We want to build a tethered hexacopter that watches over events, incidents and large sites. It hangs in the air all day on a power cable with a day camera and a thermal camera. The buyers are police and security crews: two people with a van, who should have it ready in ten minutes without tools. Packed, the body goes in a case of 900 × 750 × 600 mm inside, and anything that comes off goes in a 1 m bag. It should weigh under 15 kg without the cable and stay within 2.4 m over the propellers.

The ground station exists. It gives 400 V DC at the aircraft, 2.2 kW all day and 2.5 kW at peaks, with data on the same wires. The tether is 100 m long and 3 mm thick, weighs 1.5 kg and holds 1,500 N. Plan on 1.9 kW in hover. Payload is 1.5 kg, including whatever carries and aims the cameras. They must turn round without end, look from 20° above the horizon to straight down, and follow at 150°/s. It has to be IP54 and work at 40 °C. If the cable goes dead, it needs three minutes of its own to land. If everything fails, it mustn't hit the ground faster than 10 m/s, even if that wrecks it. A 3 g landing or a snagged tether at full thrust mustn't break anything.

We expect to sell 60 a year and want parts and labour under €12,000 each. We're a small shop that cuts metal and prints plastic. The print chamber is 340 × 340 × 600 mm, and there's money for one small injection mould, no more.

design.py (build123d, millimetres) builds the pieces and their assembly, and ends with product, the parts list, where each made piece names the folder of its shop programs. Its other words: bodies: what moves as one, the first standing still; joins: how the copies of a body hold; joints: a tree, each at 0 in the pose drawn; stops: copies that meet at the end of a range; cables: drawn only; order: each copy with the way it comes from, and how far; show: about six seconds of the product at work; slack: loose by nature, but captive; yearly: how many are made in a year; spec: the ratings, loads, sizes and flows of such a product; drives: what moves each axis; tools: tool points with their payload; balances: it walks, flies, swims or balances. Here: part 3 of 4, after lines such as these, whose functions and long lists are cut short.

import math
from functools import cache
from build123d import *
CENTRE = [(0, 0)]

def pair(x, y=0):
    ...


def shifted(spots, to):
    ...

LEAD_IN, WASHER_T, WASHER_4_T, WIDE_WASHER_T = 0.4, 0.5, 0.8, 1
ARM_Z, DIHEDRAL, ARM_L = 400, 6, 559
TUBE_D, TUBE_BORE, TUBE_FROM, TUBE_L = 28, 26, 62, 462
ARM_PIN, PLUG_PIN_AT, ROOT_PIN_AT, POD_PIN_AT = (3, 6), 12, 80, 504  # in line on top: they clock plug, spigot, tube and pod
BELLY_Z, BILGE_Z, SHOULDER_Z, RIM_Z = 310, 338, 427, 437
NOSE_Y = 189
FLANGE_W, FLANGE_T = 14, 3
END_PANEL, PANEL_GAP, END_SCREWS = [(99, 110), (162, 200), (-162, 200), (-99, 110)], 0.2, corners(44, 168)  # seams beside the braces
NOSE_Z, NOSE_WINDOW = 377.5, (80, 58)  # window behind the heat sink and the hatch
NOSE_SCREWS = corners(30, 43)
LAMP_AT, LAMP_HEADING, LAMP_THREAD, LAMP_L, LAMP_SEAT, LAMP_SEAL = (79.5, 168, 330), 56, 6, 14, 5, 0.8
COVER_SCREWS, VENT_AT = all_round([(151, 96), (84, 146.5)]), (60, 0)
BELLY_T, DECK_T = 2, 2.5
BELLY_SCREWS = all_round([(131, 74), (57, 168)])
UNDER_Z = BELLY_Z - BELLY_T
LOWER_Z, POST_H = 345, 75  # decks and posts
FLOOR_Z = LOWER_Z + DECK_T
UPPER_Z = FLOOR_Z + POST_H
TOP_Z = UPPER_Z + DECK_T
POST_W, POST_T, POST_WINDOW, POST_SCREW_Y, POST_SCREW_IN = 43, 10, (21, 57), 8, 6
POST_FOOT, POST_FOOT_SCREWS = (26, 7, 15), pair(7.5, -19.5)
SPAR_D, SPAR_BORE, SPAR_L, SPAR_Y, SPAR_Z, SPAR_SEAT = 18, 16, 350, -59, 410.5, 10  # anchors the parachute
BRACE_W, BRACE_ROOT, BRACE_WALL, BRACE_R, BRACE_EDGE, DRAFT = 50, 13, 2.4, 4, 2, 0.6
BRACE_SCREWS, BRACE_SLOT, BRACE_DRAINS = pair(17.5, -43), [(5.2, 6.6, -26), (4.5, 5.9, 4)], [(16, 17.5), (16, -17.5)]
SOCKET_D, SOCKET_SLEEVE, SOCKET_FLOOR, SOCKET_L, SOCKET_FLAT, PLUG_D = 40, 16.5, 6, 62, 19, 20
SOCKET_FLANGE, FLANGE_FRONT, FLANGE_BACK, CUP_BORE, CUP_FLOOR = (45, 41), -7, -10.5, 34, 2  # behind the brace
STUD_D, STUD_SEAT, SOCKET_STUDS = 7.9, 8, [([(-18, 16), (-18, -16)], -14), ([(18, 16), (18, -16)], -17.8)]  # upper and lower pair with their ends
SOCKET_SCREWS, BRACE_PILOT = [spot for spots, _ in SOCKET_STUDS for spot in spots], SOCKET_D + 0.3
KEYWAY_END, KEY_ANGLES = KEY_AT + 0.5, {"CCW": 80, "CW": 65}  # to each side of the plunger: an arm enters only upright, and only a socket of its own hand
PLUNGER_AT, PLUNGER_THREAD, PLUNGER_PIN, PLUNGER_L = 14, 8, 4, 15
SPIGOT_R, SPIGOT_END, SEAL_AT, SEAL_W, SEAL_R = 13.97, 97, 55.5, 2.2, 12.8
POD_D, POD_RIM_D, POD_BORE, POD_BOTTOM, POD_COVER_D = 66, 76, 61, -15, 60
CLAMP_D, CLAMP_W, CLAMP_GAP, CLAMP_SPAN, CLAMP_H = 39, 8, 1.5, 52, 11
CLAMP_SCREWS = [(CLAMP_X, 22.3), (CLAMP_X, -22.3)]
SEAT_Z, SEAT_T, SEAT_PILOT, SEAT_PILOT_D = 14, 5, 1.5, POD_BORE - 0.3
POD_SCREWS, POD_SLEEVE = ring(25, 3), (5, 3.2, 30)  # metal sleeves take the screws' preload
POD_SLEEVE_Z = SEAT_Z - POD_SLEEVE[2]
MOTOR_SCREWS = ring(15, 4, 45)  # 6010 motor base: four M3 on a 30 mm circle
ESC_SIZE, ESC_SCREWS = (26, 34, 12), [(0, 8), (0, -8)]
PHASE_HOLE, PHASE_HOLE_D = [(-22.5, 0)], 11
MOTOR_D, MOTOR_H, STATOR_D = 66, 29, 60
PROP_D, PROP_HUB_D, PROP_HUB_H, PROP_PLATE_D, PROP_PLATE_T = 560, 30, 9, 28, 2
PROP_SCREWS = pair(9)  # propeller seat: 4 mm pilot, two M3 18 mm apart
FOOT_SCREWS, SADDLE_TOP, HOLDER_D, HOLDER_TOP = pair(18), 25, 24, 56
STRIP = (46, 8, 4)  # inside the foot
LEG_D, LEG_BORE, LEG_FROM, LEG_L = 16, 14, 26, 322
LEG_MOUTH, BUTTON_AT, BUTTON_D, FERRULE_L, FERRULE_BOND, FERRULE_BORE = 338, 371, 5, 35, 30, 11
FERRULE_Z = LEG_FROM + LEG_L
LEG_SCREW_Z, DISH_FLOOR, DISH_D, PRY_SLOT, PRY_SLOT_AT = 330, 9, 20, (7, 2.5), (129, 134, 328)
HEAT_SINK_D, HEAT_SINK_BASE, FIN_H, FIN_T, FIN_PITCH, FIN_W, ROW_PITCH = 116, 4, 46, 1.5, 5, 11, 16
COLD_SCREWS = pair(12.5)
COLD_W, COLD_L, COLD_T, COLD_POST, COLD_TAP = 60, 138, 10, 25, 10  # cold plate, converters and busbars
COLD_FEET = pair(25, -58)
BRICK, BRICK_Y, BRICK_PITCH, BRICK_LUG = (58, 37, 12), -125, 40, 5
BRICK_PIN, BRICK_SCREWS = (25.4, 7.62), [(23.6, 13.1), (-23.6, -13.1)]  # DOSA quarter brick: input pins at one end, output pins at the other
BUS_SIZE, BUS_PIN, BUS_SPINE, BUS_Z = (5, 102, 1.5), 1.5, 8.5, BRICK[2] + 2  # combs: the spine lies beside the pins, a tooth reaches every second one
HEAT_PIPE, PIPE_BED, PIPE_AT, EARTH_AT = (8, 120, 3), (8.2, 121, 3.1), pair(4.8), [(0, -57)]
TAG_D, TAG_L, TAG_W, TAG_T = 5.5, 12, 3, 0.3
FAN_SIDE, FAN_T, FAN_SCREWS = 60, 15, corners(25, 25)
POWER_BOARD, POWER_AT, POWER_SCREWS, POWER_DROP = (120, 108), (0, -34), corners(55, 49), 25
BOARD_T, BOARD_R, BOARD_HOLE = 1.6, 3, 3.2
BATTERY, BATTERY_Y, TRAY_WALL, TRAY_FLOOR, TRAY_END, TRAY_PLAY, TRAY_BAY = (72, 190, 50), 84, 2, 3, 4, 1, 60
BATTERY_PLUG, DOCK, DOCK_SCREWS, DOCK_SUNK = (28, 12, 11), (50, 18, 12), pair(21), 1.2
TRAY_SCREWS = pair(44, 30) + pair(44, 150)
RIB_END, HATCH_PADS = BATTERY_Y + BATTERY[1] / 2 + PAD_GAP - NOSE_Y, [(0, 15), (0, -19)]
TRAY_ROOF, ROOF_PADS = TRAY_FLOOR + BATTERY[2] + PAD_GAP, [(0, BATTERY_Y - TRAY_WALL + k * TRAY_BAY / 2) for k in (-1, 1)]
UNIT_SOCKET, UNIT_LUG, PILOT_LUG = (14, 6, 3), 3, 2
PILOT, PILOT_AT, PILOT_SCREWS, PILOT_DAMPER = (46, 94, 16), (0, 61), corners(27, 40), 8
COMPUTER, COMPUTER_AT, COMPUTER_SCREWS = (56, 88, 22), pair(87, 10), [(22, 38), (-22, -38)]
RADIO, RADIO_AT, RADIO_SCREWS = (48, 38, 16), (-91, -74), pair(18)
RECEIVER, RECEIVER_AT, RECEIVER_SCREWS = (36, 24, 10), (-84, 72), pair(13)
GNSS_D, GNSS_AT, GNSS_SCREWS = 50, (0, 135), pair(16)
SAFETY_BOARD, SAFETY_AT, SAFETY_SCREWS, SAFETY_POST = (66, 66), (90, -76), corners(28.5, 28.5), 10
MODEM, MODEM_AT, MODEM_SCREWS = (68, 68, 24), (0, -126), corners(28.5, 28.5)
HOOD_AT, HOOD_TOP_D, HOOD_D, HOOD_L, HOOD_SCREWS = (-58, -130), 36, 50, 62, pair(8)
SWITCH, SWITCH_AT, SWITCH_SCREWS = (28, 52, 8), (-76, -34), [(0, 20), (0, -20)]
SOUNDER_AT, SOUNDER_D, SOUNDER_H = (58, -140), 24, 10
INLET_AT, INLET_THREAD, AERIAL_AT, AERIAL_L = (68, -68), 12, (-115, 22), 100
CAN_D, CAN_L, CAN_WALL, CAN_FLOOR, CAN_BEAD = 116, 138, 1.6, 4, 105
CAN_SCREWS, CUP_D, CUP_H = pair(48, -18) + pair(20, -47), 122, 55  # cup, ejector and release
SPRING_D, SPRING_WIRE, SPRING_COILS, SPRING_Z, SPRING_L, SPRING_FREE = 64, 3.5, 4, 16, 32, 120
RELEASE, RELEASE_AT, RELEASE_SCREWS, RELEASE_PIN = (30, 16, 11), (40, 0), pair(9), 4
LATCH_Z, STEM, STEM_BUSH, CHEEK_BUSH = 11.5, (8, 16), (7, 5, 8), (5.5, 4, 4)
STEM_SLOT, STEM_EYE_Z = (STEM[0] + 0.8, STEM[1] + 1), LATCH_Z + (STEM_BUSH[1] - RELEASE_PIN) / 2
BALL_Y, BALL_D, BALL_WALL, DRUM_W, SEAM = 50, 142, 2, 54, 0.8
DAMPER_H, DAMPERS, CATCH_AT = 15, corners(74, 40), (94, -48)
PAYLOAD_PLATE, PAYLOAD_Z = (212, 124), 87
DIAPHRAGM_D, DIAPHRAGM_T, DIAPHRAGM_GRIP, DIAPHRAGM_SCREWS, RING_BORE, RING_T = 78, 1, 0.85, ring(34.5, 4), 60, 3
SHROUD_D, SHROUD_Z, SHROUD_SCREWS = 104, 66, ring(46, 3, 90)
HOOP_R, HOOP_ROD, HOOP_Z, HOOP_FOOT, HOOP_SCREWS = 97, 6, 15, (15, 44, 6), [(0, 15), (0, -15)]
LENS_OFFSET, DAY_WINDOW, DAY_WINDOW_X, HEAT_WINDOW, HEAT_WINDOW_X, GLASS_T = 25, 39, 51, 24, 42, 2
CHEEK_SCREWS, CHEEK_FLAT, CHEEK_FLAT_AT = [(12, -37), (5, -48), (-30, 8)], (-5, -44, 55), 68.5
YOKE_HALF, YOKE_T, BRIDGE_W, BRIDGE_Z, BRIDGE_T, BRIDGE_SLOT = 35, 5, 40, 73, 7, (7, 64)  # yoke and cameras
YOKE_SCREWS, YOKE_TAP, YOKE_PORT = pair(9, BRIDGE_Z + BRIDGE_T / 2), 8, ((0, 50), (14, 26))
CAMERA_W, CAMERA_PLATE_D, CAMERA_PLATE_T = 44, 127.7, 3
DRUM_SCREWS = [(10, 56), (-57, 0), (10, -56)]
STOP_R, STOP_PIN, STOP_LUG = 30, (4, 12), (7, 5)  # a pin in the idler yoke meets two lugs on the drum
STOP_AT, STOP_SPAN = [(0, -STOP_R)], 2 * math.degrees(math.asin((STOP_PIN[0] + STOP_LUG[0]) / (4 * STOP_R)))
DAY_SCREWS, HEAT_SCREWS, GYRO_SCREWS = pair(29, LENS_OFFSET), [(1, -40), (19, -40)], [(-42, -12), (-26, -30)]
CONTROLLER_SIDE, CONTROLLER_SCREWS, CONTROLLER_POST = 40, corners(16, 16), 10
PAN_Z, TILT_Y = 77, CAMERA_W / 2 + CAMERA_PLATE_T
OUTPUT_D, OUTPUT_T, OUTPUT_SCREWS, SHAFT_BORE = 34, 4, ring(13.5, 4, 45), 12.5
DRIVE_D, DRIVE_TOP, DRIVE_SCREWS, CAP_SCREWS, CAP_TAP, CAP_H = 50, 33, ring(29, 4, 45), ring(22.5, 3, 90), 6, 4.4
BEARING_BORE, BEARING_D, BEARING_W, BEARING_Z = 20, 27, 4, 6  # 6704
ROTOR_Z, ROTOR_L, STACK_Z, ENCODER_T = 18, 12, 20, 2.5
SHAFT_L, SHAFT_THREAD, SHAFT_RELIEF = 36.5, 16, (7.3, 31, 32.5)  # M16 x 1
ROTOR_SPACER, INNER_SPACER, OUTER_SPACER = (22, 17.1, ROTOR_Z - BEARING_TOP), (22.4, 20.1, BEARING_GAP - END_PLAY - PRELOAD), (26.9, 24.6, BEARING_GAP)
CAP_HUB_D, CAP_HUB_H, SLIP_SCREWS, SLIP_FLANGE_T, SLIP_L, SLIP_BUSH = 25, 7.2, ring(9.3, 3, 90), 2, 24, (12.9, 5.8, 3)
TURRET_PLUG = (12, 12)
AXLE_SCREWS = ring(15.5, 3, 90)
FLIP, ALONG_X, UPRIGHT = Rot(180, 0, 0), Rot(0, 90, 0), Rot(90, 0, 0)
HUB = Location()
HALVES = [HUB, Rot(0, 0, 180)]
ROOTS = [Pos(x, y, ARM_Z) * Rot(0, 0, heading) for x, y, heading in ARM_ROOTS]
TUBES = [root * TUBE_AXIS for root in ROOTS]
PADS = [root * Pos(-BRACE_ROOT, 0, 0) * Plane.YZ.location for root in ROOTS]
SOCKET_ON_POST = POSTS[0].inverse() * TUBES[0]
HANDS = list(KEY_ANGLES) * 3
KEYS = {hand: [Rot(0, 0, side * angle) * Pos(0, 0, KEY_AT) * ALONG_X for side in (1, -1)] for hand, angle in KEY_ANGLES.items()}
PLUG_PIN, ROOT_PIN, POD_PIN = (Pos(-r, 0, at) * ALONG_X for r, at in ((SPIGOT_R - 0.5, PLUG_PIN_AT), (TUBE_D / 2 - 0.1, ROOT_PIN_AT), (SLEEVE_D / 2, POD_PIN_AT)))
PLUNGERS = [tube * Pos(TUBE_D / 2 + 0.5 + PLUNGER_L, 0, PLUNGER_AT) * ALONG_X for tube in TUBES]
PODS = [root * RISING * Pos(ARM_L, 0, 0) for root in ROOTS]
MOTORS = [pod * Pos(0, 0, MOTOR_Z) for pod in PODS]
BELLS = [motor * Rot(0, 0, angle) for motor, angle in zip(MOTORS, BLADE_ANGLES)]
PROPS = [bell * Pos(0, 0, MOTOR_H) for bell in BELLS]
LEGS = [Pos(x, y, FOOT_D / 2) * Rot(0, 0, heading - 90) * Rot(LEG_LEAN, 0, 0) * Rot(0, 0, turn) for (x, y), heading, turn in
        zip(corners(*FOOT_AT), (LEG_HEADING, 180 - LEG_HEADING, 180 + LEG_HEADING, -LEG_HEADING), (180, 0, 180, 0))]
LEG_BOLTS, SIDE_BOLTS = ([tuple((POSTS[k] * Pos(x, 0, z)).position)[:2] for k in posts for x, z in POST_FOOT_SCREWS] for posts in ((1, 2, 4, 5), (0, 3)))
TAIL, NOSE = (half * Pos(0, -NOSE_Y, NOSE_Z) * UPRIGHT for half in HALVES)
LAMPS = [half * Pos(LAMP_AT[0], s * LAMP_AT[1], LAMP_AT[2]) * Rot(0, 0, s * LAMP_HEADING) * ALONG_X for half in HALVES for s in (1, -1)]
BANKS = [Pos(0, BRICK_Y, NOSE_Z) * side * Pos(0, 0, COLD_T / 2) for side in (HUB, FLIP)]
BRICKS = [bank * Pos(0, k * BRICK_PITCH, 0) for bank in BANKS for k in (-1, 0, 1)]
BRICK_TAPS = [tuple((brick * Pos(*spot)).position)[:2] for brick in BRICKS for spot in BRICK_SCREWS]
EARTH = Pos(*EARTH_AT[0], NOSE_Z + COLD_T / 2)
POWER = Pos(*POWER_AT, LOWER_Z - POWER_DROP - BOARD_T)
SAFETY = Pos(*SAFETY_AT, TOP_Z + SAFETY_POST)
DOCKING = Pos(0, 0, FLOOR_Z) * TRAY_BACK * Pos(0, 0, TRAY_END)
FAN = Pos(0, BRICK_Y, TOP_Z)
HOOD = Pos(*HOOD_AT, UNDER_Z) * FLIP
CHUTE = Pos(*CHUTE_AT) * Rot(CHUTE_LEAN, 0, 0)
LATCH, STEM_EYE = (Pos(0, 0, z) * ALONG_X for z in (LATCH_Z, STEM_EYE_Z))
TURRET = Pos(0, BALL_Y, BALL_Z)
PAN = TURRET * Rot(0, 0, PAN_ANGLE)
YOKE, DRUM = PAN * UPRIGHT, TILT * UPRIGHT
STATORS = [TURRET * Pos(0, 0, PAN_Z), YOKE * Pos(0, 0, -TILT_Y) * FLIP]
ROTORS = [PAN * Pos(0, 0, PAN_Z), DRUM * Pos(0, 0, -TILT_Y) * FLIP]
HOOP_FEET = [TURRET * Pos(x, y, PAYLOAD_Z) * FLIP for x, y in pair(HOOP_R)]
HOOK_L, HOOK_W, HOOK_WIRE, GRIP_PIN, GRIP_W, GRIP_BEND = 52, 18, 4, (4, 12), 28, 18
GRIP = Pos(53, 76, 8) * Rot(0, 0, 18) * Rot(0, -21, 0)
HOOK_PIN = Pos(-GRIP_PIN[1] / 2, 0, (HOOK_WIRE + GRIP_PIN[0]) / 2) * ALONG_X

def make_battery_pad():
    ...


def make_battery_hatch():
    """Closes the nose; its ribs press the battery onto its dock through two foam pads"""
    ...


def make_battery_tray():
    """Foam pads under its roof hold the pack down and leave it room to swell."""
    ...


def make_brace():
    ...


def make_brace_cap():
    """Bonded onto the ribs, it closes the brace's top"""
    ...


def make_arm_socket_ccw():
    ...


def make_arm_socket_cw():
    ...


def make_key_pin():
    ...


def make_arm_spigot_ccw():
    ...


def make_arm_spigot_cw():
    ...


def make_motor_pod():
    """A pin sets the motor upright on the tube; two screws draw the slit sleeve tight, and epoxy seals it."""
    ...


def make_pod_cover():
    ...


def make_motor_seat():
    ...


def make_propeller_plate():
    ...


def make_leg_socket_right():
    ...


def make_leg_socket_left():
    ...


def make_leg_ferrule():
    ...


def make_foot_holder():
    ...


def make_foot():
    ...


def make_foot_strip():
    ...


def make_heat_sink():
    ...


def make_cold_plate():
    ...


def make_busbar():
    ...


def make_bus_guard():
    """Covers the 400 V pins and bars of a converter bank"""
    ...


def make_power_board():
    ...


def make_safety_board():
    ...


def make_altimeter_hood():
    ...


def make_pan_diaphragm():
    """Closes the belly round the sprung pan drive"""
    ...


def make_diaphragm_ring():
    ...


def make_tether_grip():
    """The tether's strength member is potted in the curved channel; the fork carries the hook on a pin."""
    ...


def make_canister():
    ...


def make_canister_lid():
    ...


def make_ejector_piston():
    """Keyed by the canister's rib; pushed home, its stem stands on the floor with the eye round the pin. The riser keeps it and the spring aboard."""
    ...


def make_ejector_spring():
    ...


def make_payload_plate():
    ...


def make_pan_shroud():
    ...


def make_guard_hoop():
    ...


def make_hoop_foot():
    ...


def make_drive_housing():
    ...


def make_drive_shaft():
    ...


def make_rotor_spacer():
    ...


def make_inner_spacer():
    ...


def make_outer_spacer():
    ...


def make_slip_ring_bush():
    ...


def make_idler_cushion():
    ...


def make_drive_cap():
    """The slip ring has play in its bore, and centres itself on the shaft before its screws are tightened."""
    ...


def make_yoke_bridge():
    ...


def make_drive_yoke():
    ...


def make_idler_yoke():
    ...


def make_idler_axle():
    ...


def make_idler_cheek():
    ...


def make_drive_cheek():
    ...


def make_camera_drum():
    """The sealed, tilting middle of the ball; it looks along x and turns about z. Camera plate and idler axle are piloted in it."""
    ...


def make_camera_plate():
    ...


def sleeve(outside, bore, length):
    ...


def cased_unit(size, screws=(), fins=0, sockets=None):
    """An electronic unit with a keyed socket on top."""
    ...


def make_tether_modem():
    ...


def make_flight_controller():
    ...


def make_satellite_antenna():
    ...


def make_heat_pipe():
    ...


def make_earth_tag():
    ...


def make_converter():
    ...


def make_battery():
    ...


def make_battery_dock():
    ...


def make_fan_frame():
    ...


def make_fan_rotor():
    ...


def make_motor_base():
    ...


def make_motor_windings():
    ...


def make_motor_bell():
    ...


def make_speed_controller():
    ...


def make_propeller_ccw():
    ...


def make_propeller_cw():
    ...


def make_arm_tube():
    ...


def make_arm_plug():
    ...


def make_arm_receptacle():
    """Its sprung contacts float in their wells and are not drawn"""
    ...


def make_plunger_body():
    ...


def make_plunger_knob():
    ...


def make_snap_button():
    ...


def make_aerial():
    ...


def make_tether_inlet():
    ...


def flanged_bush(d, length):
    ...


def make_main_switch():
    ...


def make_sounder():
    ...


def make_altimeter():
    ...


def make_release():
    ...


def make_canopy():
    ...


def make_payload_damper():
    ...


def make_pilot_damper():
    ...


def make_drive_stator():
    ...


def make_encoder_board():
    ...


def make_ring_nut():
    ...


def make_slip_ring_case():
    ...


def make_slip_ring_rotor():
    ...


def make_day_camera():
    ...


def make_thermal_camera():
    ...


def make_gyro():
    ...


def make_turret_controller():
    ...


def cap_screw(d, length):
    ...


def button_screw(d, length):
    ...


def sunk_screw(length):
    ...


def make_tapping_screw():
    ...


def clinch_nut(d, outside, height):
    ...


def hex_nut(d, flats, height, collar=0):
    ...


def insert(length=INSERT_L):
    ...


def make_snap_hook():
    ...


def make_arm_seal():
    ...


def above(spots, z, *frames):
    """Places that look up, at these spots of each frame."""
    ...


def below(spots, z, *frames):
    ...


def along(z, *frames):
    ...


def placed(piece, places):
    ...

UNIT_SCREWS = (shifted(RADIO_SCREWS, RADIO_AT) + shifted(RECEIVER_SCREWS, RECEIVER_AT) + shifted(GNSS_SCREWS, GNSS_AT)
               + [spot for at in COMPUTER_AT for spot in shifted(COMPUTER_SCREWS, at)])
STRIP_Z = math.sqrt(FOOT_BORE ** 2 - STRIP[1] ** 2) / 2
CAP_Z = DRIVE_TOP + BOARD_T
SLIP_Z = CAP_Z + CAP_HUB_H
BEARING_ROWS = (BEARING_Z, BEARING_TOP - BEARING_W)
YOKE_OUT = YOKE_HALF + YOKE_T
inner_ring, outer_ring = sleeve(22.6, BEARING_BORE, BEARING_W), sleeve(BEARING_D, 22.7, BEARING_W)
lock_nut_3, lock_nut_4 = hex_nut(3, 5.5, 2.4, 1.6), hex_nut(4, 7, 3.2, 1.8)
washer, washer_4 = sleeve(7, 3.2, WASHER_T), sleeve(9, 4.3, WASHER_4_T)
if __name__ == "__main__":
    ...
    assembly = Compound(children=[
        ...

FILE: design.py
        *placed(cap_screw(3, 10), above(COVER_SCREWS, RIM_Z + FLANGE_T + 1 + WASHER_T)),  # Cover screw
        NOSE * make_battery_hatch(),  # Battery hatch-1
        *placed(make_battery_pad(), below(HATCH_PADS, RIB_END, NOSE) + below(ROOF_PADS, FLOOR_Z + TRAY_ROOF)),  # Battery pad
        *placed(button_screw(3, 8), above(NOSE_SCREWS, FLANGE_T, NOSE)),  # Hatch screw
        Pos(0, 0, FLOOR_Z) * make_battery_tray(),  # Battery tray-1
        *placed(button_screw(3, 12), below(TRAY_SCREWS, LOWER_Z)),  # Tray screw
        *placed(lock_nut_3, above(TRAY_SCREWS, FLOOR_Z + TRAY_FLOOR)),  # Tray nut
        DOCKING * make_battery_dock(),  # Battery dock-1
        *placed(sunk_screw(8), below(DOCK_SCREWS, DOCK_SUNK - TRAY_END, DOCKING)),  # Dock screw
        Pos(0, BATTERY_Y, FLOOR_Z + TRAY_FLOOR) * make_battery(),  # Battery-1

        TAIL * make_heat_sink(),  # Heat sink-1
        *placed(cap_screw(3, 10), above(NOSE_SCREWS, HEAT_SINK_BASE, TAIL)),  # Sink screw
        *placed(cap_screw(4, 12), above(COLD_SCREWS, HEAT_SINK_BASE, TAIL)),  # Cold plate screw
        Pos(0, 0, NOSE_Z) * make_cold_plate(),  # Cold plate-1
        *placed(make_heat_pipe(), above(PIPE_AT, -PIPE_BED[2], *BANKS)),  # Heat pipe
        EARTH * make_earth_tag(),  # Earth tag-1
        EARTH * Pos(0, 0, TAG_T) * button_screw(3, 6),  # Earth screw-1
        *placed(sleeve(6, 3.2, COLD_POST), above(COLD_FEET, FLOOR_Z)),  # Bank spacer
        *placed(cap_screw(3, 35), below(COLD_FEET, LOWER_Z)),  # Bank screw
        *placed(make_converter(), BRICKS),  # Converter
        *placed(cap_screw(3, 12), above(BRICK_SCREWS, BRICK_LUG, *BRICKS)),  # Converter screw
        *placed(make_busbar(), [end * half for end in above(pair(BRICK_PIN[0]), BUS_Z, *BANKS) for half in HALVES]),  # Busbar
        *placed(make_bus_guard(), above([(-BRICK_PIN[0], 0)], BRICK[2], *BANKS)),  # Bus guard
        FAN * make_fan_frame(),  # Fan frame-1
        FAN * make_fan_rotor(),  # Fan rotor-1
        *placed(button_screw(4, 20), above(FAN_SCREWS, FAN_T, FAN)),  # Fan screw
        *placed(clinch_nut(4, 7.9, 2), below(FAN_SCREWS, -DECK_T, FAN)),  # Fan nut
        POWER * make_power_board(),  # Power board-1
        *placed(sleeve(6, 3, POWER_DROP), above(POWER_SCREWS, BOARD_T, POWER)),  # Power spacer
        *placed(button_screw(3, 8), below(POWER_SCREWS, 0, POWER) + above(shifted(POWER_SCREWS, POWER_AT), FLOOR_Z)),  # Power screw

        SAFETY * make_safety_board(),  # Safety board-1
        *placed(sleeve(6, 3, SAFETY_POST), above(SAFETY_SCREWS, -SAFETY_POST, SAFETY)),  # Safety spacer
        *placed(button_screw(3, 6), below(shifted(SAFETY_SCREWS, SAFETY_AT), UPPER_Z) + above(SAFETY_SCREWS, BOARD_T, SAFETY)),  # Safety screw
        Pos(*PILOT_AT, TOP_Z + PILOT_DAMPER) * make_flight_controller(),  # Flight controller-1
        *placed(make_pilot_damper(), above(shifted(PILOT_SCREWS, PILOT_AT), TOP_Z)),  # Pilot damper
        *placed(button_screw(3, 5), above(shifted(PILOT_SCREWS, PILOT_AT), TOP_Z + PILOT_DAMPER + PILOT_LUG)),  # Pilot screw
        *placed(clinch_nut(3, 6.3, 1.5), below(shifted(PILOT_SCREWS, PILOT_AT) + UNIT_SCREWS, UPPER_Z)),  # Deck nut
        *placed(cased_unit(COMPUTER, COMPUTER_SCREWS, fins=7), above(COMPUTER_AT, TOP_Z)),  # Companion computer
        Pos(*RADIO_AT, TOP_Z) * cased_unit(RADIO, RADIO_SCREWS),  # Radio-1
        Pos(*RECEIVER_AT, TOP_Z) * cased_unit(RECEIVER, RECEIVER_SCREWS),  # Receiver-1
        Pos(*GNSS_AT, TOP_Z) * make_satellite_antenna(),  # Satellite antenna-1
        *placed(button_screw(3, 8), above(UNIT_SCREWS, TOP_Z + UNIT_LUG)),  # Unit screw

        Pos(*MODEM_AT, BELLY_Z) * Rot(0, 0, 180) * make_tether_modem(),  # Tether modem-1
        *placed(button_screw(3, 8), below(shifted(MODEM_SCREWS, MODEM_AT), UNDER_Z)),  # Modem screw
        Pos(*SOUNDER_AT, BELLY_Z) * make_sounder(),  # Sounder-1
        HOOD * make_altimeter_hood(),  # Altimeter hood-1
        HOOD * Pos(0, 0, 2.5) * make_altimeter(),  # Altimeter-1
        *placed(button_screw(3, 10), above(shifted(HOOD_SCREWS, HOOD_AT), BELLY_Z)),  # Hood screw
        Pos(*SWITCH_AT, UNDER_Z) * FLIP * make_main_switch(),  # Main switch-1
        *placed(button_screw(3, 8), above(shifted(SWITCH_SCREWS, SWITCH_AT), BELLY_Z)),  # Switch screw
        Pos(*INLET_AT, UNDER_Z) * FLIP * make_tether_inlet(),  # Tether inlet-1
        Pos(*INLET_AT, BELLY_Z) * hex_nut(INLET_THREAD, 18, 6),  # Inlet nut-1
        Pos(*AERIAL_AT, UNDER_Z) * FLIP * make_aerial(),  # Aerial-1
        Pos(*AERIAL_AT, BELLY_Z) * hex_nut(LAMP_THREAD, 10, 3),  # Aerial nut-1
        Pos(0, BALL_Y, BELLY_Z) * make_pan_diaphragm(),  # Pan diaphragm-1
        Pos(0, BALL_Y, BELLY_Z + DIAPHRAGM_GRIP) * make_diaphragm_ring(),  # Diaphragm ring-1
        *placed(button_screw(3, 6), below(shifted(DIAPHRAGM_SCREWS, (0, BALL_Y)), UNDER_Z)),  # Diaphragm screw
        GRIP * HOOK_PIN * sleeve(GRIP_PIN[0], 0, GRIP_PIN[1]),  # Hook pin-1
        GRIP * make_tether_grip(),  # Tether grip-1
        GRIP * make_snap_hook(),  # Snap hook-1

        *placed(make_brace(), ROOTS),  # Brace
        *placed(make_brace_cap(), ROOTS),  # Brace cap
        *placed(washer_4, above(BRACE_SCREWS, BRACE_ROOT, *PADS)),  # Brace washer
        *placed(cap_screw(4, 25), above(BRACE_SCREWS, BRACE_ROOT + WASHER_4_T, *PADS)),  # Brace screw
        *placed(make_arm_socket_ccw(), TUBES[0::2]),  # Arm socket CCW
        *placed(make_arm_socket_cw(), TUBES[1::2]),  # Arm socket CW
        *placed(make_key_pin(), [tube * key for tube, hand in zip(TUBES, HANDS) for key in KEYS[hand]]),  # Key pin
        *placed(button_screw(4, 20), above(SOCKET_SCREWS, FLANGE_FRONT, *TUBES)),  # Socket screw
        *placed(make_arm_receptacle(), TUBES),  # Arm receptacle
        *placed(make_plunger_body(), PLUNGERS),  # Plunger body
        *placed(make_plunger_knob(), PLUNGERS),  # Plunger knob
        *placed(hex_nut(PLUNGER_THREAD, 13, 4), [tube * Pos(SOCKET_FLAT, 0, PLUNGER_AT) * ALONG_X for tube in TUBES]),  # Plunger nut
        *placed(make_arm_spigot_ccw(), TUBES[0::2]),  # Arm spigot CCW
        *placed(make_arm_spigot_cw(), TUBES[1::2]),  # Arm spigot CW
        *placed(make_arm_seal(), along(SEAL_AT, *TUBES)),  # Arm seal
        *placed(make_arm_plug(), TUBES),  # Arm plug
        *placed(make_arm_tube(), TUBES),  # Arm tube
        *placed(sleeve(ARM_PIN[0], 0, ARM_PIN[1]), [tube * pin for tube in TUBES for pin in (PLUG_PIN, ROOT_PIN, POD_PIN)]),  # Arm pin
        *placed(make_motor_pod(), PODS),  # Motor pod
        *placed(cap_screw(3, 16), above(CLAMP_SCREWS, CLAMP_H / 2, *PODS)),  # Clamp screw
        *placed(lock_nut_3, below(CLAMP_SCREWS, -CLAMP_H / 2, *PODS)),  # Clamp nut
        *placed(make_pod_cover(), along(POD_BOTTOM, *PODS)),  # Pod cover
        *placed(sleeve(*POD_SLEEVE), above(POD_SCREWS, POD_SLEEVE_Z, *PODS)),  # Pod sleeve
        *placed(washer, below(POD_SCREWS, POD_SLEEVE_Z, *PODS)),  # Pod washer
        *placed(cap_screw(3, 35), below(POD_SCREWS, POD_SLEEVE_Z - WASHER_T, *PODS)),  # Pod screw
        *placed(make_motor_seat(), along(SEAT_Z, *PODS)),  # Motor seat
        *placed(flanged_bush(PHASE_HOLE_D, SEAT_T + 6), above(PHASE_HOLE, SEAT_Z, *PODS)),  # Phase bush
        *placed(make_speed_controller(), along(SEAT_Z, *PODS)),  # Speed controller
        *placed(cap_screw(3, 16), below(ESC_SCREWS, SEAT_Z - ESC_SIZE[2], *PODS)),  # Controller screw
        *placed(sunk_screw(10), below(MOTOR_SCREWS, SEAT_Z, *PODS)),  # Motor screw
        *placed(make_motor_base(), MOTORS),  # Motor base
        *placed(make_motor_windings(), MOTORS),  # Motor windings
        *placed(sleeve(15, 6.04, 5), [motor * Pos(0, 0, z) for motor in MOTORS for z in (1, 17)]),  # Motor bearing
        *placed(make_motor_bell(), BELLS),  # Motor bell
        *placed(sleeve(MOTOR_D, STATOR_D + 0.6, 14.5), along(6.5, *BELLS)),  # Motor magnet ring
        *placed(make_propeller_ccw(), PROPS[0::2]),  # Propeller CCW
        *placed(make_propeller_cw(), PROPS[1::2]),  # Propeller CW
        *placed(make_propeller_plate(), along(PROP_HUB_H, *PROPS)),  # Propeller plate
        *placed(cap_screw(3, 16), above(PROP_SCREWS, PROP_HUB_H + PROP_PLATE_T, *PROPS)),  # Propeller screw

        *placed(make_leg_socket_right(), HALVES),  # Leg socket right
        *placed(make_leg_socket_left(), HALVES),  # Leg socket left
        *placed(washer_4, below(LEG_BOLTS, LEG_SCREW_Z)),  # Leg washer
        *placed(cap_screw(4, 25), below(LEG_BOLTS, LEG_SCREW_Z - WASHER_4_T)),  # Leg screw
        *placed(make_leg_ferrule(), along(FERRULE_Z, *LEGS)),  # Leg ferrule
        *placed(make_snap_button(), along(BUTTON_AT, *LEGS)),  # Snap button
        *placed(sleeve(LEG_D, LEG_BORE, LEG_L), along(LEG_FROM, *LEGS)),  # Leg tube
        *placed(make_foot_holder(), LEGS),  # Foot holder
        *placed(make_foot(), LEGS),  # Foot
        *placed(make_foot_strip(), along(STRIP_Z, *LEGS)),  # Foot strip
        *placed(cap_screw(3, 16), above(FOOT_SCREWS, SADDLE_TOP, *LEGS)),  # Foot screw

        CHUTE * make_canister(),  # Canister-1
        *placed(insert(), below(CAN_SCREWS, 0, CHUTE)),  # Canister insert
        *placed(button_screw(3, 8), below(CAN_SCREWS, -FLANGE_T - WASHER_T, CHUTE)),  # Canister screw
        CHUTE * Pos(0, 0, SPRING_Z) * make_ejector_spring(),  # Ejector spring-1
        CHUTE * make_ejector_piston(),  # Ejector piston-1
        CHUTE * STEM_EYE * Pos(0, 0, -STEM[0] / 2) * sleeve(*STEM_BUSH),  # Stem bush-1
        *placed(sleeve(*CHEEK_BUSH), along(STEM_SLOT[0] / 2, *[CHUTE * half * LATCH for half in HALVES])),  # Latch bush
        CHUTE * Pos(0, 0, CAN_FLOOR) * make_release(),  # Release-1
        *placed(sunk_screw(8), below(shifted(RELEASE_SCREWS, RELEASE_AT), 0, CHUTE)),  # Release screw
        CHUTE * make_canopy(),  # Canopy-1
        CHUTE * make_canister_lid(),  # Canister lid-1

        *placed(make_payload_damper(), above(DAMPERS, PAYLOAD_Z + DECK_T, TURRET)),  # Payload damper
        *placed(sleeve(12, 4.3, WIDE_WASHER_T), below(DAMPERS, PAYLOAD_Z, TURRET)),  # Damper washer
        *placed(lock_nut_4, above(shifted(DAMPERS, (0, BALL_Y)), BELLY_Z) + below(DAMPERS, PAYLOAD_Z - WIDE_WASHER_T, TURRET)),  # Damper nut
        TURRET * Pos(0, 0, PAYLOAD_Z) * make_payload_plate(),  # Payload plate-1
        TURRET * make_pan_shroud(),  # Pan shroud-1
        *placed(insert(), above(SHROUD_SCREWS, PAYLOAD_Z, TURRET)),  # Shroud insert
        *placed(button_screw(3, 8), above(SHROUD_SCREWS, PAYLOAD_Z + DECK_T, TURRET)),  # Shroud screw
        TURRET * make_guard_hoop(),  # Guard hoop-1
        *placed(make_hoop_foot(), HOOP_FEET),  # Hoop foot
        *placed(button_screw(3, 14), above(HOOP_SCREWS, HOOP_FOOT[2], *HOOP_FEET)),  # Hoop screw
        *placed(lock_nut_3, below(HOOP_SCREWS, -DECK_T, *HOOP_FEET)),  # Hoop nut
        *placed(make_drive_housing(), STATORS),  # Drive housing
        *placed(outer_ring, [drive * Pos(0, 0, z) for drive in STATORS for z in BEARING_ROWS] + along(YOKE_HALF, YOKE)),  # Bearing outer ring
        *placed(inner_ring, [drive * Pos(0, 0, z) for drive in ROTORS for z in BEARING_ROWS] + along(YOKE_HALF, DRUM)),  # Bearing inner ring
        *placed(make_drive_shaft(), ROTORS),  # Drive shaft
        *placed(make_outer_spacer(), along(BEARING_Z + BEARING_W, *STATORS)),  # Outer spacer
        *placed(make_inner_spacer(), along(BEARING_Z + BEARING_W, *ROTORS)),  # Inner spacer
        *placed(make_rotor_spacer(), along(ROTOR_Z - ROTOR_SPACER[2], *ROTORS)),  # Rotor spacer
        *placed(make_drive_stator(), along(STACK_Z, *STATORS)),  # Drive stator
        *placed(sleeve(24.7, 17, ROTOR_L), along(ROTOR_Z, *ROTORS)),  # Drive rotor
        *placed(sleeve(27, 17, ENCODER_T), along(ROTOR_Z + ROTOR_L, *ROTORS)),  # Encoder ring
        *placed(make_ring_nut(), along(ROTOR_Z + ROTOR_L + ENCODER_T, *ROTORS)),  # Ring nut
        *placed(make_encoder_board(), along(DRIVE_TOP, *STATORS)),  # Encoder board
        *placed(make_drive_cap(), along(CAP_Z, *STATORS)),  # Drive cap
        *placed(cap_screw(2, 8), above(CAP_SCREWS, CAP_Z + 2, *STATORS)),  # Cap screw
        STATORS[0] * Pos(0, 0, SLIP_Z) * make_slip_ring_case(),  # Slip ring case-1
        ROTORS[0] * Pos(0, 0, SLIP_Z) * make_slip_ring_rotor(),  # Slip ring rotor-1
        ROTORS[0] * Pos(0, 0, SLIP_Z - SLIP_L) * make_slip_ring_bush(),  # Slip ring bush-1
        *placed(make_tapping_screw(), above(SLIP_SCREWS, SLIP_Z + SLIP_FLANGE_T, STATORS[0])),  # Slip ring screw
        STATORS[0] * Pos(0, 0, SLIP_Z + SLIP_FLANGE_T) * sleeve(TURRET_PLUG[0], 0, TURRET_PLUG[1]),  # Turret plug-1
        *placed(button_screw(3, 8), above(DRIVE_SCREWS, PAYLOAD_Z + DECK_T, TURRET)),  # Pan screw
        *placed(button_screw(3, 10), below(DRIVE_SCREWS, -YOKE_OUT, YOKE)),  # Tilt screw
        PAN * make_yoke_bridge(),  # Yoke bridge-1
        *placed(sunk_screw(8), below(OUTPUT_SCREWS, BRIDGE_Z, PAN)),  # Bridge screw
        YOKE * Pos(0, 0, -YOKE_OUT) * make_drive_yoke(),  # Drive yoke-1
        YOKE * Pos(0, 0, YOKE_HALF) * make_idler_yoke(),  # Idler yoke-1
        YOKE * Pos(0, 0, YOKE_HALF) * make_idler_cushion(),  # Idler cushion-1
        YOKE * Pos(*STOP_AT[0], YOKE_OUT - STOP_PIN[1]) * sleeve(STOP_PIN[0], 0, STOP_PIN[1]),  # Stop pin-1
        *placed(button_screw(3, 12), below(YOKE_SCREWS, -YOKE_OUT, YOKE) + above(YOKE_SCREWS, YOKE_OUT, YOKE)),  # Yoke screw
        YOKE * Pos(0, 0, YOKE_OUT + CONTROLLER_POST) * make_turret_controller(),  # Turret controller-1
        *placed(sleeve(6, 3.2, CONTROLLER_POST), above(CONTROLLER_SCREWS, YOKE_OUT, YOKE)),  # Turret spacer
        *placed(button_screw(3, 16), above(CONTROLLER_SCREWS, YOKE_OUT + CONTROLLER_POST + BOARD_T, YOKE)),  # Turret screw
        YOKE * make_drive_cheek(),  # Drive cheek-1
        YOKE * make_idler_cheek(),  # Idler cheek-1
        *placed(cap_screw(3, 8), below(CHEEK_SCREWS, -YOKE_OUT - 4, YOKE) + above(CHEEK_SCREWS, YOKE_OUT + 4, YOKE)),  # Cheek screw
        DRUM * make_camera_drum(),  # Camera drum-1
        *placed(insert(), below(DRUM_SCREWS, -CAMERA_W / 2, DRUM)),  # Drum insert
        *placed(insert(4), above(AXLE_SCREWS, DRUM_W / 2, DRUM)),  # Axle insert
        DRUM * Pos(0, 0, DRUM_W / 2) * make_idler_axle(),  # Idler axle-1
        DRUM * Pos(0, 0, YOKE_HALF + BEARING_W) * FLIP * flanged_bush(SHAFT_BORE, 14),  # Axle bush-1
        *placed(button_screw(3, 6), above(AXLE_SCREWS, DRUM_W / 2 + 3, DRUM)),  # Axle screw
        DRUM * Pos(0, 0, -CAMERA_W / 2) * make_camera_plate(),  # Camera plate-1
        *placed(sunk_screw(6), above(OUTPUT_SCREWS, -CAMERA_W / 2, DRUM)),  # Output screw
        *placed(button_screw(3, 8), below(DRUM_SCREWS, -TILT_Y, DRUM)),  # Drum screw
        *placed(button_screw(3, 8), below(DAY_SCREWS + HEAT_SCREWS + GYRO_SCREWS, -TILT_Y, DRUM)),  # Camera screw
        DRUM * make_day_camera(),  # Day camera-1
        DRUM * make_thermal_camera(),  # Thermal camera-1
        DRUM * Pos(0, 0, -CAMERA_W / 2) * make_gyro(),  # Gyro-1
        DRUM * Pos(DAY_WINDOW_X, LENS_OFFSET, 0) * ALONG_X * sleeve(DAY_WINDOW, 0, GLASS_T),  # Day window-1
        DRUM * Pos(HEAT_WINDOW_X, -LENS_OFFSET, 0) * ALONG_X * sleeve(HEAT_WINDOW, 0, GLASS_T),  # Thermal window-1
    ])


def every(name, last, first=1):
    return [f"{name}-{k}" for k in range(first, last + 1)]


def share(name, k, each):
    """The copies that belong to arm, leg or drive k."""
    return every(name, k * each, (k - 1) * each + 1)


def point(frame, x=0, y=0, z=0):
    return list((frame * Pos(x, y, z)).position)


def way(frame, x=0, y=0, z=1):
    return list((frame * Pos(x, y, z)).position - frame.position)


def made(material, finish, *names):
    return {name: {"folder": name.lower().replace(" ", "_"), "material": material, "finish": finish} for name in names}


def standard(size, *names, finish="stainless steel"):
    return {name: {"bought": size, "finish": finish} for name in names}


def unit(name, grams, finish="black plastic", material="PC-ABS", **more):
    return {"bought": name, "grams": grams, "finish": finish, "material": material, **more}


def thread(d, z0, z1, spots=CENTRE, on=HUB, male=False, pitch=None):
    return [{"male": male, "d": d, "pitch": pitch or {2: 0.4, 3: 0.5, 4: 0.7}[d], "from": point(on, x, y, z0), "to": point(on, x, y, z1)} for x, y in spots]


def spacer(d, length, tapped=True):
    return unit(f"aluminium round spacer M{d} x {length}, {'threaded' if tapped else 'plain'}, outside {2 * d}", round(0.0064 * d * d * length, 1),
                "aluminium", ALLOY, threads=thread(d, 0, length) if tapped else [])


def put(copies, side, travel=30):
    return {"put": [copies] if isinstance(copies, str) else copies, "from": side, "travel": travel}


def group(name, first, *steps):
    return {"group": name, "steps": [{"put": [first]}, *steps]}


ALLOY, PALE, BLACK, ANODISED, BLACKENED = "aluminium 6061-T6", "#c9cbcc paint", "black paint", "black anodised", "blackened steel"
UP, DOWN = [0, 0, 1], [0, 0, -1]
SIX, FOUR = range(1, 7), range(1, 5)
IDLER_SIDE, DRIVE_SIDE = way(YOKE), way(YOKE, z=-1)
MOTOR = "brushless outrunner motor 6010, 150 KV, 48 V, 900 W peak, shaft 4"
TORQUE_MOTOR = "frameless torque motor 40 x 8, bore 17, 0.1 N m"
PLUNGER = "index plunger M8x1, pin 4, travel 4, no rest position"
BEARING = "thin section ball bearing 6704, 20 x 27 x 4"
FAN_NAME = "axial fan 60 x 60 x 15 with brushless motor, 12 V, 1.6 W, 28 m3/h"
SLIP_RING = "capsule slip ring 12 mm, 12 ways, 2 A each"
LEG_SOCKETS = ["Leg socket right-1", "Leg socket left-1", "Leg socket right-2", "Leg socket left-2"]
PROPELLERS, ARM_SOCKETS, ARM_SPIGOTS = ([f"{name} {hand}-{k}" for k in (1, 2, 3) for hand in KEY_ANGLES] for name in ("Propeller", "Arm socket", "Arm spigot"))

PIECES = {
    **made("phenolic laminate", "black plastic", "Lower deck", "Upper deck", "Belly plate", "Payload plate"),
    **made("PA12", PALE, "Side panel", "End panel", "Top cover", "Battery hatch", "Leg socket right", "Leg socket left", "Camera drum", "Drive cheek", "Idler cheek"),
    **made("PA6-GF30", PALE, "Brace"),
    **made("PC", PALE, "Brace cap"),
    **made("PA12", "#7d8185 paint", "Canister", "Altimeter hood"),
    **made("PA12", "dark grey paint", "Pan shroud", "Hoop foot"),
    **made("PA12", BLACK, "Motor pod", "Pod cover", "Foot holder", "Canister lid", "Tether grip"),
    **made("PA12", "grey plastic", "Battery tray", "Ejector piston", "Drive cap", "Bus guard"),
    **made(ALLOY, ANODISED, "Arm socket CCW", "Arm socket CW", "Arm spigot CCW", "Arm spigot CW", "Motor seat", "Leg ferrule", "Drive housing"),
    **made(ALLOY, "aluminium", "Root post", "Heat sink", "Cold plate", "Propeller plate", "Foot strip",
           "Yoke bridge", "Drive yoke", "Idler yoke", "Camera plate", "Rotor spacer", "Inner spacer", "Outer spacer", "Diaphragm ring"),
    **made("stainless steel 303", "stainless steel", "Key pin"),
    **made("aluminium 7075-T6", "aluminium", "Drive shaft", "Idler axle", "Guard hoop"),
    **made("silicone", "#ecece6 plastic", "Foot"),
    **made("silicone", "black rubber", "Pan diaphragm", "Slip ring bush", "Idler cushion"),
    **made("foam", "black rubber", "Cover gasket", "Belly gasket", "Window gasket", "Ring gasket", "Riser gasket", "Battery pad"),
    **made("copper", "orange paint", "Busbar"),
    **made("stainless spring steel 301", "stainless steel", "Ejector spring"),
    **made("FR4", "green", "Power board", "Safety board"),

    # Washers are captive on their screws. Every screw and nut without a nylon insert goes in with threadlocker, which the joins do not list
    **standard("ISO10642 M3x6", "Output screw"),
    **standard("ISO10642 M3x8", "Release screw", "Bridge screw", "Dock screw"),
    **standard("ISO10642 M3x10", "Post screw", "Motor screw"),
    **standard("ISO7380 M3x5", "Pilot screw"),
    **standard("ISO7380 M3x6", "Safety screw", "Earth screw", "Axle screw", "Diaphragm screw"),
    **standard("ISO7380 M3x8", "Belly screw", "Lug screw", "Hatch screw", "Power screw", "Unit screw", "Modem screw", "Switch screw",
               "Canister screw", "Shroud screw", "Pan screw", "Drum screw", "Camera screw"),
    **standard("ISO7380 M3x10", "Deck screw", "Hood screw", "Tilt screw"),
    **standard("ISO7380 M3x12", "Tray screw", "Yoke screw"),
    **standard("ISO7380 M3x14", "Hoop screw"),
    **standard("ISO7380 M3x16", "Turret screw"),
    **standard("ISO7380 M4x10", "Side screw"),
    **standard("ISO7380 M4x12", "Bridle screw"),
    **standard("ISO7380 M4x20", "Fan screw", "Socket screw"),
    **standard("ISO4762 M2x8", "Cap screw"),
    **standard("ISO4762 M3x8", "Cheek screw"),
    **standard("ISO4762 M3x10", "Cover screw", "Sink screw"),
    **standard("ISO4762 M3x12", "Converter screw"),
    **standard("ISO4762 M3x16", "Controller screw", "Propeller screw", "Foot screw", "Clamp screw", finish=BLACKENED),
    **standard("ISO4762 M3x35", "Bank screw", "Pod screw", finish=BLACKENED),
    **standard("ISO4762 M4x12", "Cold plate screw"),
    **standard("ISO4762 M4x25", "Brace screw", "Leg screw"),
    **standard("TAPPING 2.2x6.5", "Slip ring screw"),
    **standard("ISO2338 3x6", "Arm pin"),
    **standard("ISO2338 4x12", "Hook pin", "Stop pin"),
    **standard("ISO10511 M3", "Clamp nut", finish=BLACKENED),
    **standard("ISO10511 M3", "Tray nut", "Hoop nut"),
    **standard("ISO10511 M4", "Damper nut", finish=BLACKENED),
    **standard("CLINCH M3", "Deck nut"),
    **standard("CLINCH M4", "Fan nut"),
    **standard("ISO7089 M3", "Pod washer", finish=BLACKENED),
    **standard("ISO7089 M4", "Brace washer", "Leg washer"),
    **standard("NYLON M3", "Sealing washer", finish="white plastic"),
    **standard("ISO4035 M6x0.75", "Lamp nut", "Aerial nut"),
    **standard("ISO4035 M8x1", "Plunger nut", finish=BLACKENED),
    **standard("ISO4035 M12x1", "Inlet nut", "Vent nut"),
    **standard("INSERT M3x6", "Belly insert", "Lug insert", "Rim insert", "Nose insert", "Canister insert", "Shroud insert", "Drum insert", finish="brass"),
    **standard("INSERT M3x4", "Axle insert", finish="brass"),
    **standard("ORING 25x1.5", "Arm seal", finish="black rubber"),

    "Deck spacer": spacer(3, POST_H), "Bridle spacer": spacer(4, LOWER_Z - BELLY_Z), "Power spacer": spacer(3, POWER_DROP),
    "Safety spacer": spacer(3, SAFETY_POST), "Bank spacer": spacer(3, COLD_POST, False), "Turret spacer": spacer(3, CONTROLLER_POST, False),
    "Pod sleeve": unit(f"aluminium round spacer M3 x {POD_SLEEVE[2]}, plain, outside {POD_SLEEVE[0]}", 0.9, "aluminium", ALLOY),
    "Damper washer": unit("large washer ISO 7093 M4, 4.3 x 12 x 1", 0.8, "stainless steel", "stainless steel 304"),
    "Stem bush": unit("PTFE-lined wrapped bush 5 x 7 x 8", 1.1, "bronze", "bronze"),
    "Latch bush": unit("PTFE-lined wrapped bush 4 x 5.5 x 4", 0.3, "bronze", "bronze"),
    "Eye bolt": unit("eye bolt M4 x 12, stainless A2", 6, "stainless steel", "stainless steel 304", threads=thread(4, 0, -12, male=True)),
    "Snap hook": unit("screw-gate snap hook 56 x 4, stainless, 250 kg", 16, "stainless steel", "stainless steel 316"),
    "Snap button": unit("tube snap button 5 mm, single, for 16 mm tube", 2.5, "stainless steel", "stainless spring steel 301", flexible=True),
    "Plunger body": unit(PLUNGER, 6, BLACKENED, "stainless steel 303", threads=thread(PLUNGER_THREAD, -1, -PLUNGER_L, male=True, pitch=1)),
    "Plunger knob": unit(PLUNGER, 6, material="stainless pin with a PA6 knob"),
    "Ring nut": unit("slotted ring nut M16x1, 4 slots, 22 x 3", 4, "stainless steel", "stainless steel 303", threads=thread(SHAFT_THREAD, 0, 3, pitch=1)),
    "Arm tube": unit(f"roll-wrapped carbon fibre tube 28 x 26, {TUBE_L} long, with two holes", 60, material="carbon fibre"),
    "Leg tube": unit(f"roll-wrapped carbon fibre tube 16 x 14, {LEG_L} long", 23, material="carbon fibre"),
    "Riser spar": unit(f"roll-wrapped carbon fibre tube 18 x 16, {SPAR_L} long", 29, material="carbon fibre"),
    "Propeller CCW": unit("carbon propeller 22 x 7, anticlockwise", 52, material="carbon fibre"),
    "Propeller CW": unit("carbon propeller 22 x 7, clockwise", 52, material="carbon fibre"),
    "Motor base": unit(MOTOR, 32, "aluminium", "aluminium 7075", threads=thread(3, 0, 6, MOTOR_SCREWS)),
    "Motor windings": unit(MOTOR, 105, "copper", "copper on silicon steel"),
    "Motor bearing": unit(MOTOR, 4, "steel", "stainless steel 420"),
    "Motor bell": unit(MOTOR, 27, "aluminium", "aluminium 7075", threads=thread(3, MOTOR_H, 23, PROP_SCREWS)),
    "Motor magnet ring": unit(MOTOR, 58, BLACK, "steel ring with neodymium magnets"),
    "Speed controller": unit("potted three-phase speed controller 12S, 40 A", 32, ANODISED, "aluminium"),
    "Arm plug": unit("keyed blind-mate plug insert 20 mm, 3 poles, 60 V, 30 A", 9, "yellow plastic", "PA6"),
    "Arm receptacle": unit("keyed blind-mate socket insert 20 mm, flanged, 3 floating poles, 60 V, 30 A", 8, "yellow plastic", "PA6"),
    "Battery": unit("lithium polymer battery pack 12S, 44.4 V, 5000 mAh, hard case, with 120 A fuse, charge limiter, protection board, gauge and thermistor", 1400, "blue plastic"),
    "Battery dock": unit("blind-mate battery socket, 2 poles, 60 V, 150 A, and 2 data pins; its insert floats 1.5 mm", 24, material="PA6", threads=thread(3, 0, 7, DOCK_SCREWS)),
    "Converter": unit("isolated DC converter module 400 V to 48 V, 500 W, 97% efficient, quarter brick, droop sharing, current limit set to 8 A", 70, material="aluminium base, potted"),
    "Heat pipe": unit("flat sintered heat pipe 8 x 3 x 120", 11, "copper", "copper"),
    "Earth tag": unit("solder tag M3, straight", 0.11, "tin", "tinned brass"),
    "Fan frame": unit(FAN_NAME, 24, material="PBT-GF30"),
    "Fan rotor": unit(FAN_NAME, 17, "dark grey plastic", "PBT-GF30"),
    "Flight controller": unit("flight controller with three inertial units and barometer, 5 V, 3 W", 73, "orange plastic"),
    "Companion computer": unit("companion computer 12 V, 6 W", 95, ANODISED, "aluminium"),
    "Radio": unit("data radio 2.4 GHz, 5 V, 3 W", 45, "aluminium", "aluminium"),
    "Receiver": unit("hand-control receiver 868 MHz, 5 V", 12),
    "Satellite antenna": unit("satellite receiver with antenna and compass, 5 V", 35, "white plastic"),
    "Tether modem": unit("fused line filter with power-line modem, 400 V, 8 A", 110, "aluminium", "aluminium", threads=thread(3, 0, 7, MODEM_SCREWS)),
    "Altimeter": unit("laser altimeter 120 m, 5 V", 22, threads=thread(3, 0, 7, HOOD_SCREWS)),
    "Sounder": unit("sealed piezo buzzer 24 mm, 12 V, 100 dB, IP67", 5),
    "Main switch": unit("sealed rocker switch with guard, 60 V, 3 A", 16, threads=thread(3, 0, 6.5, SWITCH_SCREWS)),
    "Tether inlet": unit("sealed circular connector M12, 630 V, 12 A, panel socket with its plug", 22, "dark grey plastic", "nickel-plated brass and TPU",
                         threads=thread(INLET_THREAD, 0, -12, male=True, pitch=1)),
    "Vent": unit("membrane vent plug M12x1, IP67", 2, "grey plastic", "PA6", threads=thread(INLET_THREAD, 0, -9, male=True, pitch=1)),
    "Phase bush": unit("nylon cable bush 11 x 11, flanged", 0.4, material="PA6"),
    "Axle bush": unit("nylon cable bush 12.5 x 14, flanged", 0.5, material="PA6"),
    "Aerial": unit("whip aerial 2.4 GHz, 100 mm, panel mount", 12, "dark grey plastic", threads=thread(LAMP_THREAD, 0, -9, male=True, pitch=0.75)),
    "Lamp": unit("panel indicator lamp 6 mm, LED, 12 V DC, red", 3, "#c0605a plastic", threads=thread(LAMP_THREAD, 0, -LAMP_L, male=True, pitch=0.75)),
    "Lamp seal": unit("flat sealing washer 6 x 9 x 1, EPDM", 0.04, "black rubber", "rubber EPDM"),
    "Release": unit("electric pin puller 12 V, 0.8 A, pin 4, stroke 16, pull 150 N", 35, "aluminium", "stainless steel 303", threads=thread(3, 0, 5, shifted(RELEASE_SCREWS, RELEASE_AT))),
    "Canopy": unit("packed rescue parachute 4 m2 with lines and riser", 260, "orange fabric", "fabric"),
    "Pilot damper": unit("rubber buffer mount 8 x 8 M3, one stud 6 mm and one tapped end", 1.5, "black rubber", "rubber on steel plates",
                         threads=thread(3, 0, -6, male=True) + thread(3, PILOT_DAMPER, PILOT_DAMPER / 2)),
    "Payload damper": unit("rubber buffer mount 15 x 15 M4, two studs 10 mm", 8.2, "black rubber", "rubber on steel plates",
                           threads=thread(4, 0, -10, male=True) + thread(4, DAMPER_H, DAMPER_H + 10, male=True)),
    "Bearing outer ring": unit(BEARING, 3.5, "steel", "stainless steel 420"),
    "Bearing inner ring": unit(BEARING, 2.2, "steel", "stainless steel 420"),
    "Drive stator": unit(TORQUE_MOTOR, 60, "copper", "copper on silicon steel"),
    "Drive rotor": unit(TORQUE_MOTOR, 22, "nickel", "steel ring with neodymium magnets"),
    "Encoder ring": unit("magnetic code ring 27 x 17 x 2.5", 5, "dark grey plastic", "stainless steel 430"),
    "Encoder board": unit("absolute encoder reader with three-phase servo driver, 50 mm, 12 to 24 V, 5 A, conformally coated", 9, "green", "FR4"),
    "Slip ring case": unit(SLIP_RING, 6), "Slip ring rotor": unit(SLIP_RING, 2, "brass"),
    "Turret controller": unit("two-axis stabilising controller board 40 x 40, 12 V, conformally coated", 12, "green", "FR4"),
    "Turret plug": unit("latching circular connector 12 mm, 12 poles, 3 A each, socket with its plug", 4, material="PA6"),
    "Day camera": unit("zoom block camera 1280 x 720, 12 V, 3 W", 160, "dark grey paint", "aluminium", threads=thread(3, -CAMERA_W / 2, 7 - CAMERA_W / 2, DAY_SCREWS)),
    "Thermal camera": unit("thermal camera core with lens, 12 V, 2 W", 85, ANODISED, "aluminium", threads=thread(3, -CAMERA_W / 2, 7 - CAMERA_W / 2, HEAT_SCREWS)),
    "Gyro": unit("three-axis gyro module, 5 V", 8, threads=thread(3, 0, 7, GYRO_SCREWS)),
    "Day window": unit("coated glass window 39 x 2", 6, "#10141c glass", "glass"),
    "Thermal window": unit("germanium window 24 x 2", 5, "#10141c glass", "glass"),
}

TAPPED = {
    "Root post": thread(4, 0, -POST_T, BRACE_SCREWS) + thread(4, ARM_Z - FLOOR_Z, ARM_Z - FLOOR_Z - POST_FOOT[1], POST_FOOT_SCREWS, UPRIGHT)
                 + [hole_ for spots, end in SOCKET_STUDS for hole_ in thread(4, end, end - 9.2, spots, SOCKET_ON_POST)]
                 + [hole_ for z0, z1 in ((FLOOR_Z, FLOOR_Z + 9), (UPPER_Z, UPPER_Z - 9))
                    for hole_ in thread(3, ARM_Z - z0, ARM_Z - z1, pair(POST_SCREW_Y, -POST_SCREW_IN), UPRIGHT)],
    **{f"Arm socket {hand}": thread(PLUNGER_THREAD, SOCKET_FLAT, TUBE_D / 2, on=Pos(0, 0, PLUNGER_AT) * ALONG_X, pitch=1) for hand in KEY_ANGLES},
    "Motor seat": thread(3, 0, SEAT_T, POD_SCREWS + ESC_SCREWS),
    "Diaphragm ring": thread(3, 0, RING_T, DIAPHRAGM_SCREWS),
    "Foot strip": thread(3, 0, -STRIP[2], FOOT_SCREWS),
    "Cold plate": thread(3, -COLD_T / 2, COLD_T / 2, BRICK_TAPS + COLD_FEET + EARTH_AT) + thread(4, NOSE_Y, NOSE_Y - COLD_TAP, COLD_SCREWS, UPRIGHT),
    "Drive housing": thread(3, 10, 5, DRIVE_SCREWS) + thread(2, DRIVE_TOP, DRIVE_TOP - CAP_TAP, CAP_SCREWS),
    "Drive shaft": thread(3, 0, OUTPUT_T, OUTPUT_SCREWS) + thread(SHAFT_THREAD, SHAFT_RELIEF[2], SHAFT_L, male=True, pitch=1),
    "Yoke bridge": [hole_ for half in HALVES for hole_ in thread(3, YOKE_HALF, YOKE_HALF - YOKE_TAP, YOKE_SCREWS, half * UPRIGHT)],
    "Drive yoke": thread(3, 0, YOKE_T, CHEEK_SCREWS),
    "Idler yoke": thread(3, 0, YOKE_T, CHEEK_SCREWS + CONTROLLER_SCREWS),
}
for piece_name, threads in TAPPED.items():
    PIECES[piece_name]["threads"] = threads


def drive_fixed(k):
    return [f"{name}-{k}" for name in ("Drive housing", "Outer spacer", "Drive stator", "Encoder board", "Drive cap")] + share("Bearing outer ring", k, 2) + share("Cap screw", k, 3)


def drive_turning(k):
    return [f"{name}-{k}" for name in ("Drive shaft", "Inner spacer", "Rotor spacer", "Drive rotor", "Encoder ring", "Ring nut")] + share("Bearing inner ring", k, 2)


# The airframe is listed as it flies: arms and legs pull out, plunger knobs and snap buttons move, and the parachute ejects
BODIES = {
    "airframe": ["Lower deck-1"],
    **{f"rotor {k}": [f"Motor bell-{k}", f"Motor magnet ring-{k}", PROPELLERS[k - 1], f"Propeller plate-{k}", *share("Propeller screw", k, 2)] for k in SIX},
    "yoke": [*drive_turning(1), *drive_fixed(2), "Slip ring rotor-1", "Yoke bridge-1", "Drive yoke-1", "Idler yoke-1", "Bearing outer ring-5",
             "Slip ring bush-1", "Idler cushion-1", "Stop pin-1", "Turret controller-1", "Drive cheek-1", "Idler cheek-1", *every("Bridge screw", 4), *every("Yoke screw", 4), *every("Tilt screw", 4),
             *every("Turret spacer", 4), *every("Turret screw", 4), *every("Cheek screw", 6)],
    "camera": [*drive_turning(2), "Camera drum-1", "Camera plate-1", "Idler axle-1", "Axle bush-1", "Bearing inner ring-5", "Day camera-1", "Thermal camera-1", "Gyro-1",
               "Day window-1", "Thermal window-1", *every("Drum insert", 3), *every("Axle insert", 3), *every("Axle screw", 3),
               *every("Output screw", 4), *every("Drum screw", 3), *every("Camera screw", 6)],
    "fan": ["Fan rotor-1"],
    "tether end": ["Tether grip-1", "Snap hook-1", "Hook pin-1"],
}


def shell_of(place):
    x, y, _ = place.position
    return f"End panel-{1 if y > 0 else 2}" if abs(y) > abs(x) else f"Side panel-{1 if x > 0 else 2}"


def arm_joins(k):
    socket, spigot, tube, pod = ARM_SOCKETS[k - 1], ARM_SPIGOTS[k - 1], f"Arm tube-{k}", f"Motor pod-{k}"
    *spigot_pins, pod_pin = share("Arm pin", k, 3)
    glued = [(f"Brace cap-{k}", f"Brace-{k}"), (spigot, tube), (f"Arm plug-{k}", spigot), (f"Arm receptacle-{k}", socket), (pod, tube),
             (f"Phase bush-{k}", f"Motor seat-{k}"), *[(copy, pod) for copy in (pod_pin, *share("Pod sleeve", k, 3))]]
    pressed = [(copy, socket) for copy in share("Key pin", k, 2)] + [(copy, spigot) for copy in spigot_pins]
    return [[*two, "glue"] for two in glued] + [[*two, "press"] for two in pressed] + [[pod, tube, "clamp"]]


DECK_NUTS = every("Deck nut", len(PILOT_SCREWS + UNIT_SCREWS)) + every("Fan nut", 4)
SHELL_INSERTS = [(f"{name}-{k}", place) for name, places in (("Belly insert", below(BELLY_SCREWS, BELLY_Z)), ("Rim insert", above(COVER_SCREWS, RIM_Z)),
                                                             ("Lug insert", above(END_SCREWS, LOWER_Z)), ("Nose insert", above(NOSE_SCREWS, 0, TAIL, NOSE)))
                 for k, place in enumerate(places, 1)]
JOINS = [
    *[[copy, shell_of(place), "press"] for copy, place in SHELL_INSERTS],
    *[[copy, "Canister-1", "press"] for copy in every("Canister insert", 4)],
    *[[copy, host, "press"] for name, host in (("Shroud insert", "Pan shroud-1"), ("Drum insert", "Camera drum-1"), ("Axle insert", "Camera drum-1"))
      for copy in every(name, 3)],
    *[[bar, brick, "solder"] for k in (1, 2) for bar in share("Busbar", k, 4) for brick in share("Converter", k, 3)],
    *[[f"Bus guard-{k}", brick, "glue"] for k in (1, 2) for brick in share("Converter", k, 3)],
    *[[copy, "Upper deck-1", "press"] for copy in DECK_NUTS],
    *[join for k in SIX for join in arm_joins(k)],
    *[[f"{a}-{k}", f"{b}-{k}", how] for k in FOUR for a, b, how in (("Leg ferrule", "Leg tube", "glue"), ("Foot holder", "Leg tube", "glue"),
                                                                    ("Snap button", "Leg ferrule", "snap"))],
    *[[f"{a}-{k}", f"{b}-{k}", "glue"] for k in (1, 2) for a, b in (("Drive stator", "Drive housing"), ("Drive rotor", "Drive shaft"))],
    *[[copy, f"{seat}-{k}", "glue"] for k in (1, 2) for name, seat in (("Bearing outer ring", "Drive housing"), ("Bearing inner ring", "Drive shaft")) for copy in share(name, k, 2)],
    ["Idler cushion-1", "Idler yoke-1", "glue"], ["Bearing outer ring-5", "Idler cushion-1", "glue"], ["Stop pin-1", "Idler yoke-1", "press"],
    ["Bearing inner ring-5", "Idler axle-1", "glue"], ["Axle bush-1", "Idler axle-1", "glue"],
    ["Slip ring bush-1", "Slip ring rotor-1", "press"], ["Slip ring bush-1", "Drive shaft-1", "press"], ["Turret plug-1", "Slip ring case-1", "glue"],
    # Elastic sealant closes the drum at the camera plate's rim, under the idler axle and round the leads at the inner end of its bush
    ["Day window-1", "Camera drum-1", "glue"], ["Thermal window-1", "Camera drum-1", "glue"],
    ["Guard hoop-1", "Hoop foot-1", "glue"], ["Guard hoop-1", "Hoop foot-2", "glue"],
    # Heat pipes lie in thermal epoxy; converters and heat sink sit on thermal paste, which is not drawn
    *[[copy, "Cold plate-1", "glue"] for copy in every("Heat pipe", 4)], ["Sounder-1", "Belly plate-1", "glue"],
    # The foam is self-adhesive; the spar's ends, the sockets' studs and the panels' seams take an elastic sealant
    ["Cover gasket-1", "Top cover-1", "glue"], ["Belly gasket-1", "Side panel-1", "glue"],
    *[[copy, host, "glue"] for k, host in ((1, "Battery hatch-1"), (2, "Battery tray-1")) for copy in share("Battery pad", k, 2)],
    *[[f"Ring gasket-{k}", shell_of(tube), "glue"] for k, tube in zip(SIX, TUBES)], ["Riser gasket-1", "Top cover-1", "glue"],
    *[["Riser spar-1", panel, "glue"] for panel in every("Side panel", 2)],
    *[[copy, f"End panel-{k}", "glue"] for k in (1, 2) for copy in (f"Window gasket-{k}", "Side panel-1", "Side panel-2")],
    ["Stem bush-1", "Ejector piston-1", "press"], *[[copy, "Canister-1", "press"] for copy in every("Latch bush", 2)],
    ["Canister lid-1", "Canister-1", "snap"], ["Hook pin-1", "Tether grip-1", "glue"], ["Snap hook-1", "Hook pin-1", "linked"],
]


def panel_steps(name, side):
    lamps = [(n, lamp) for n, lamp in enumerate(LAMPS, 1) if shell_of(lamp) == name]
    return [group(name.lower(), name, *[put(copy, way(place), 10) for copy, place in SHELL_INSERTS if shell_of(place) == name],
                  *[put(f"{part}-{n}", way(lamp)) for n, lamp in lamps for part in ("Lamp seal", "Lamp")],
                  *[put(f"Lamp nut-{n}", way(lamp, z=-1), 15) for n, lamp in lamps]),
            put(f"@{name.lower()}", side, 100)]
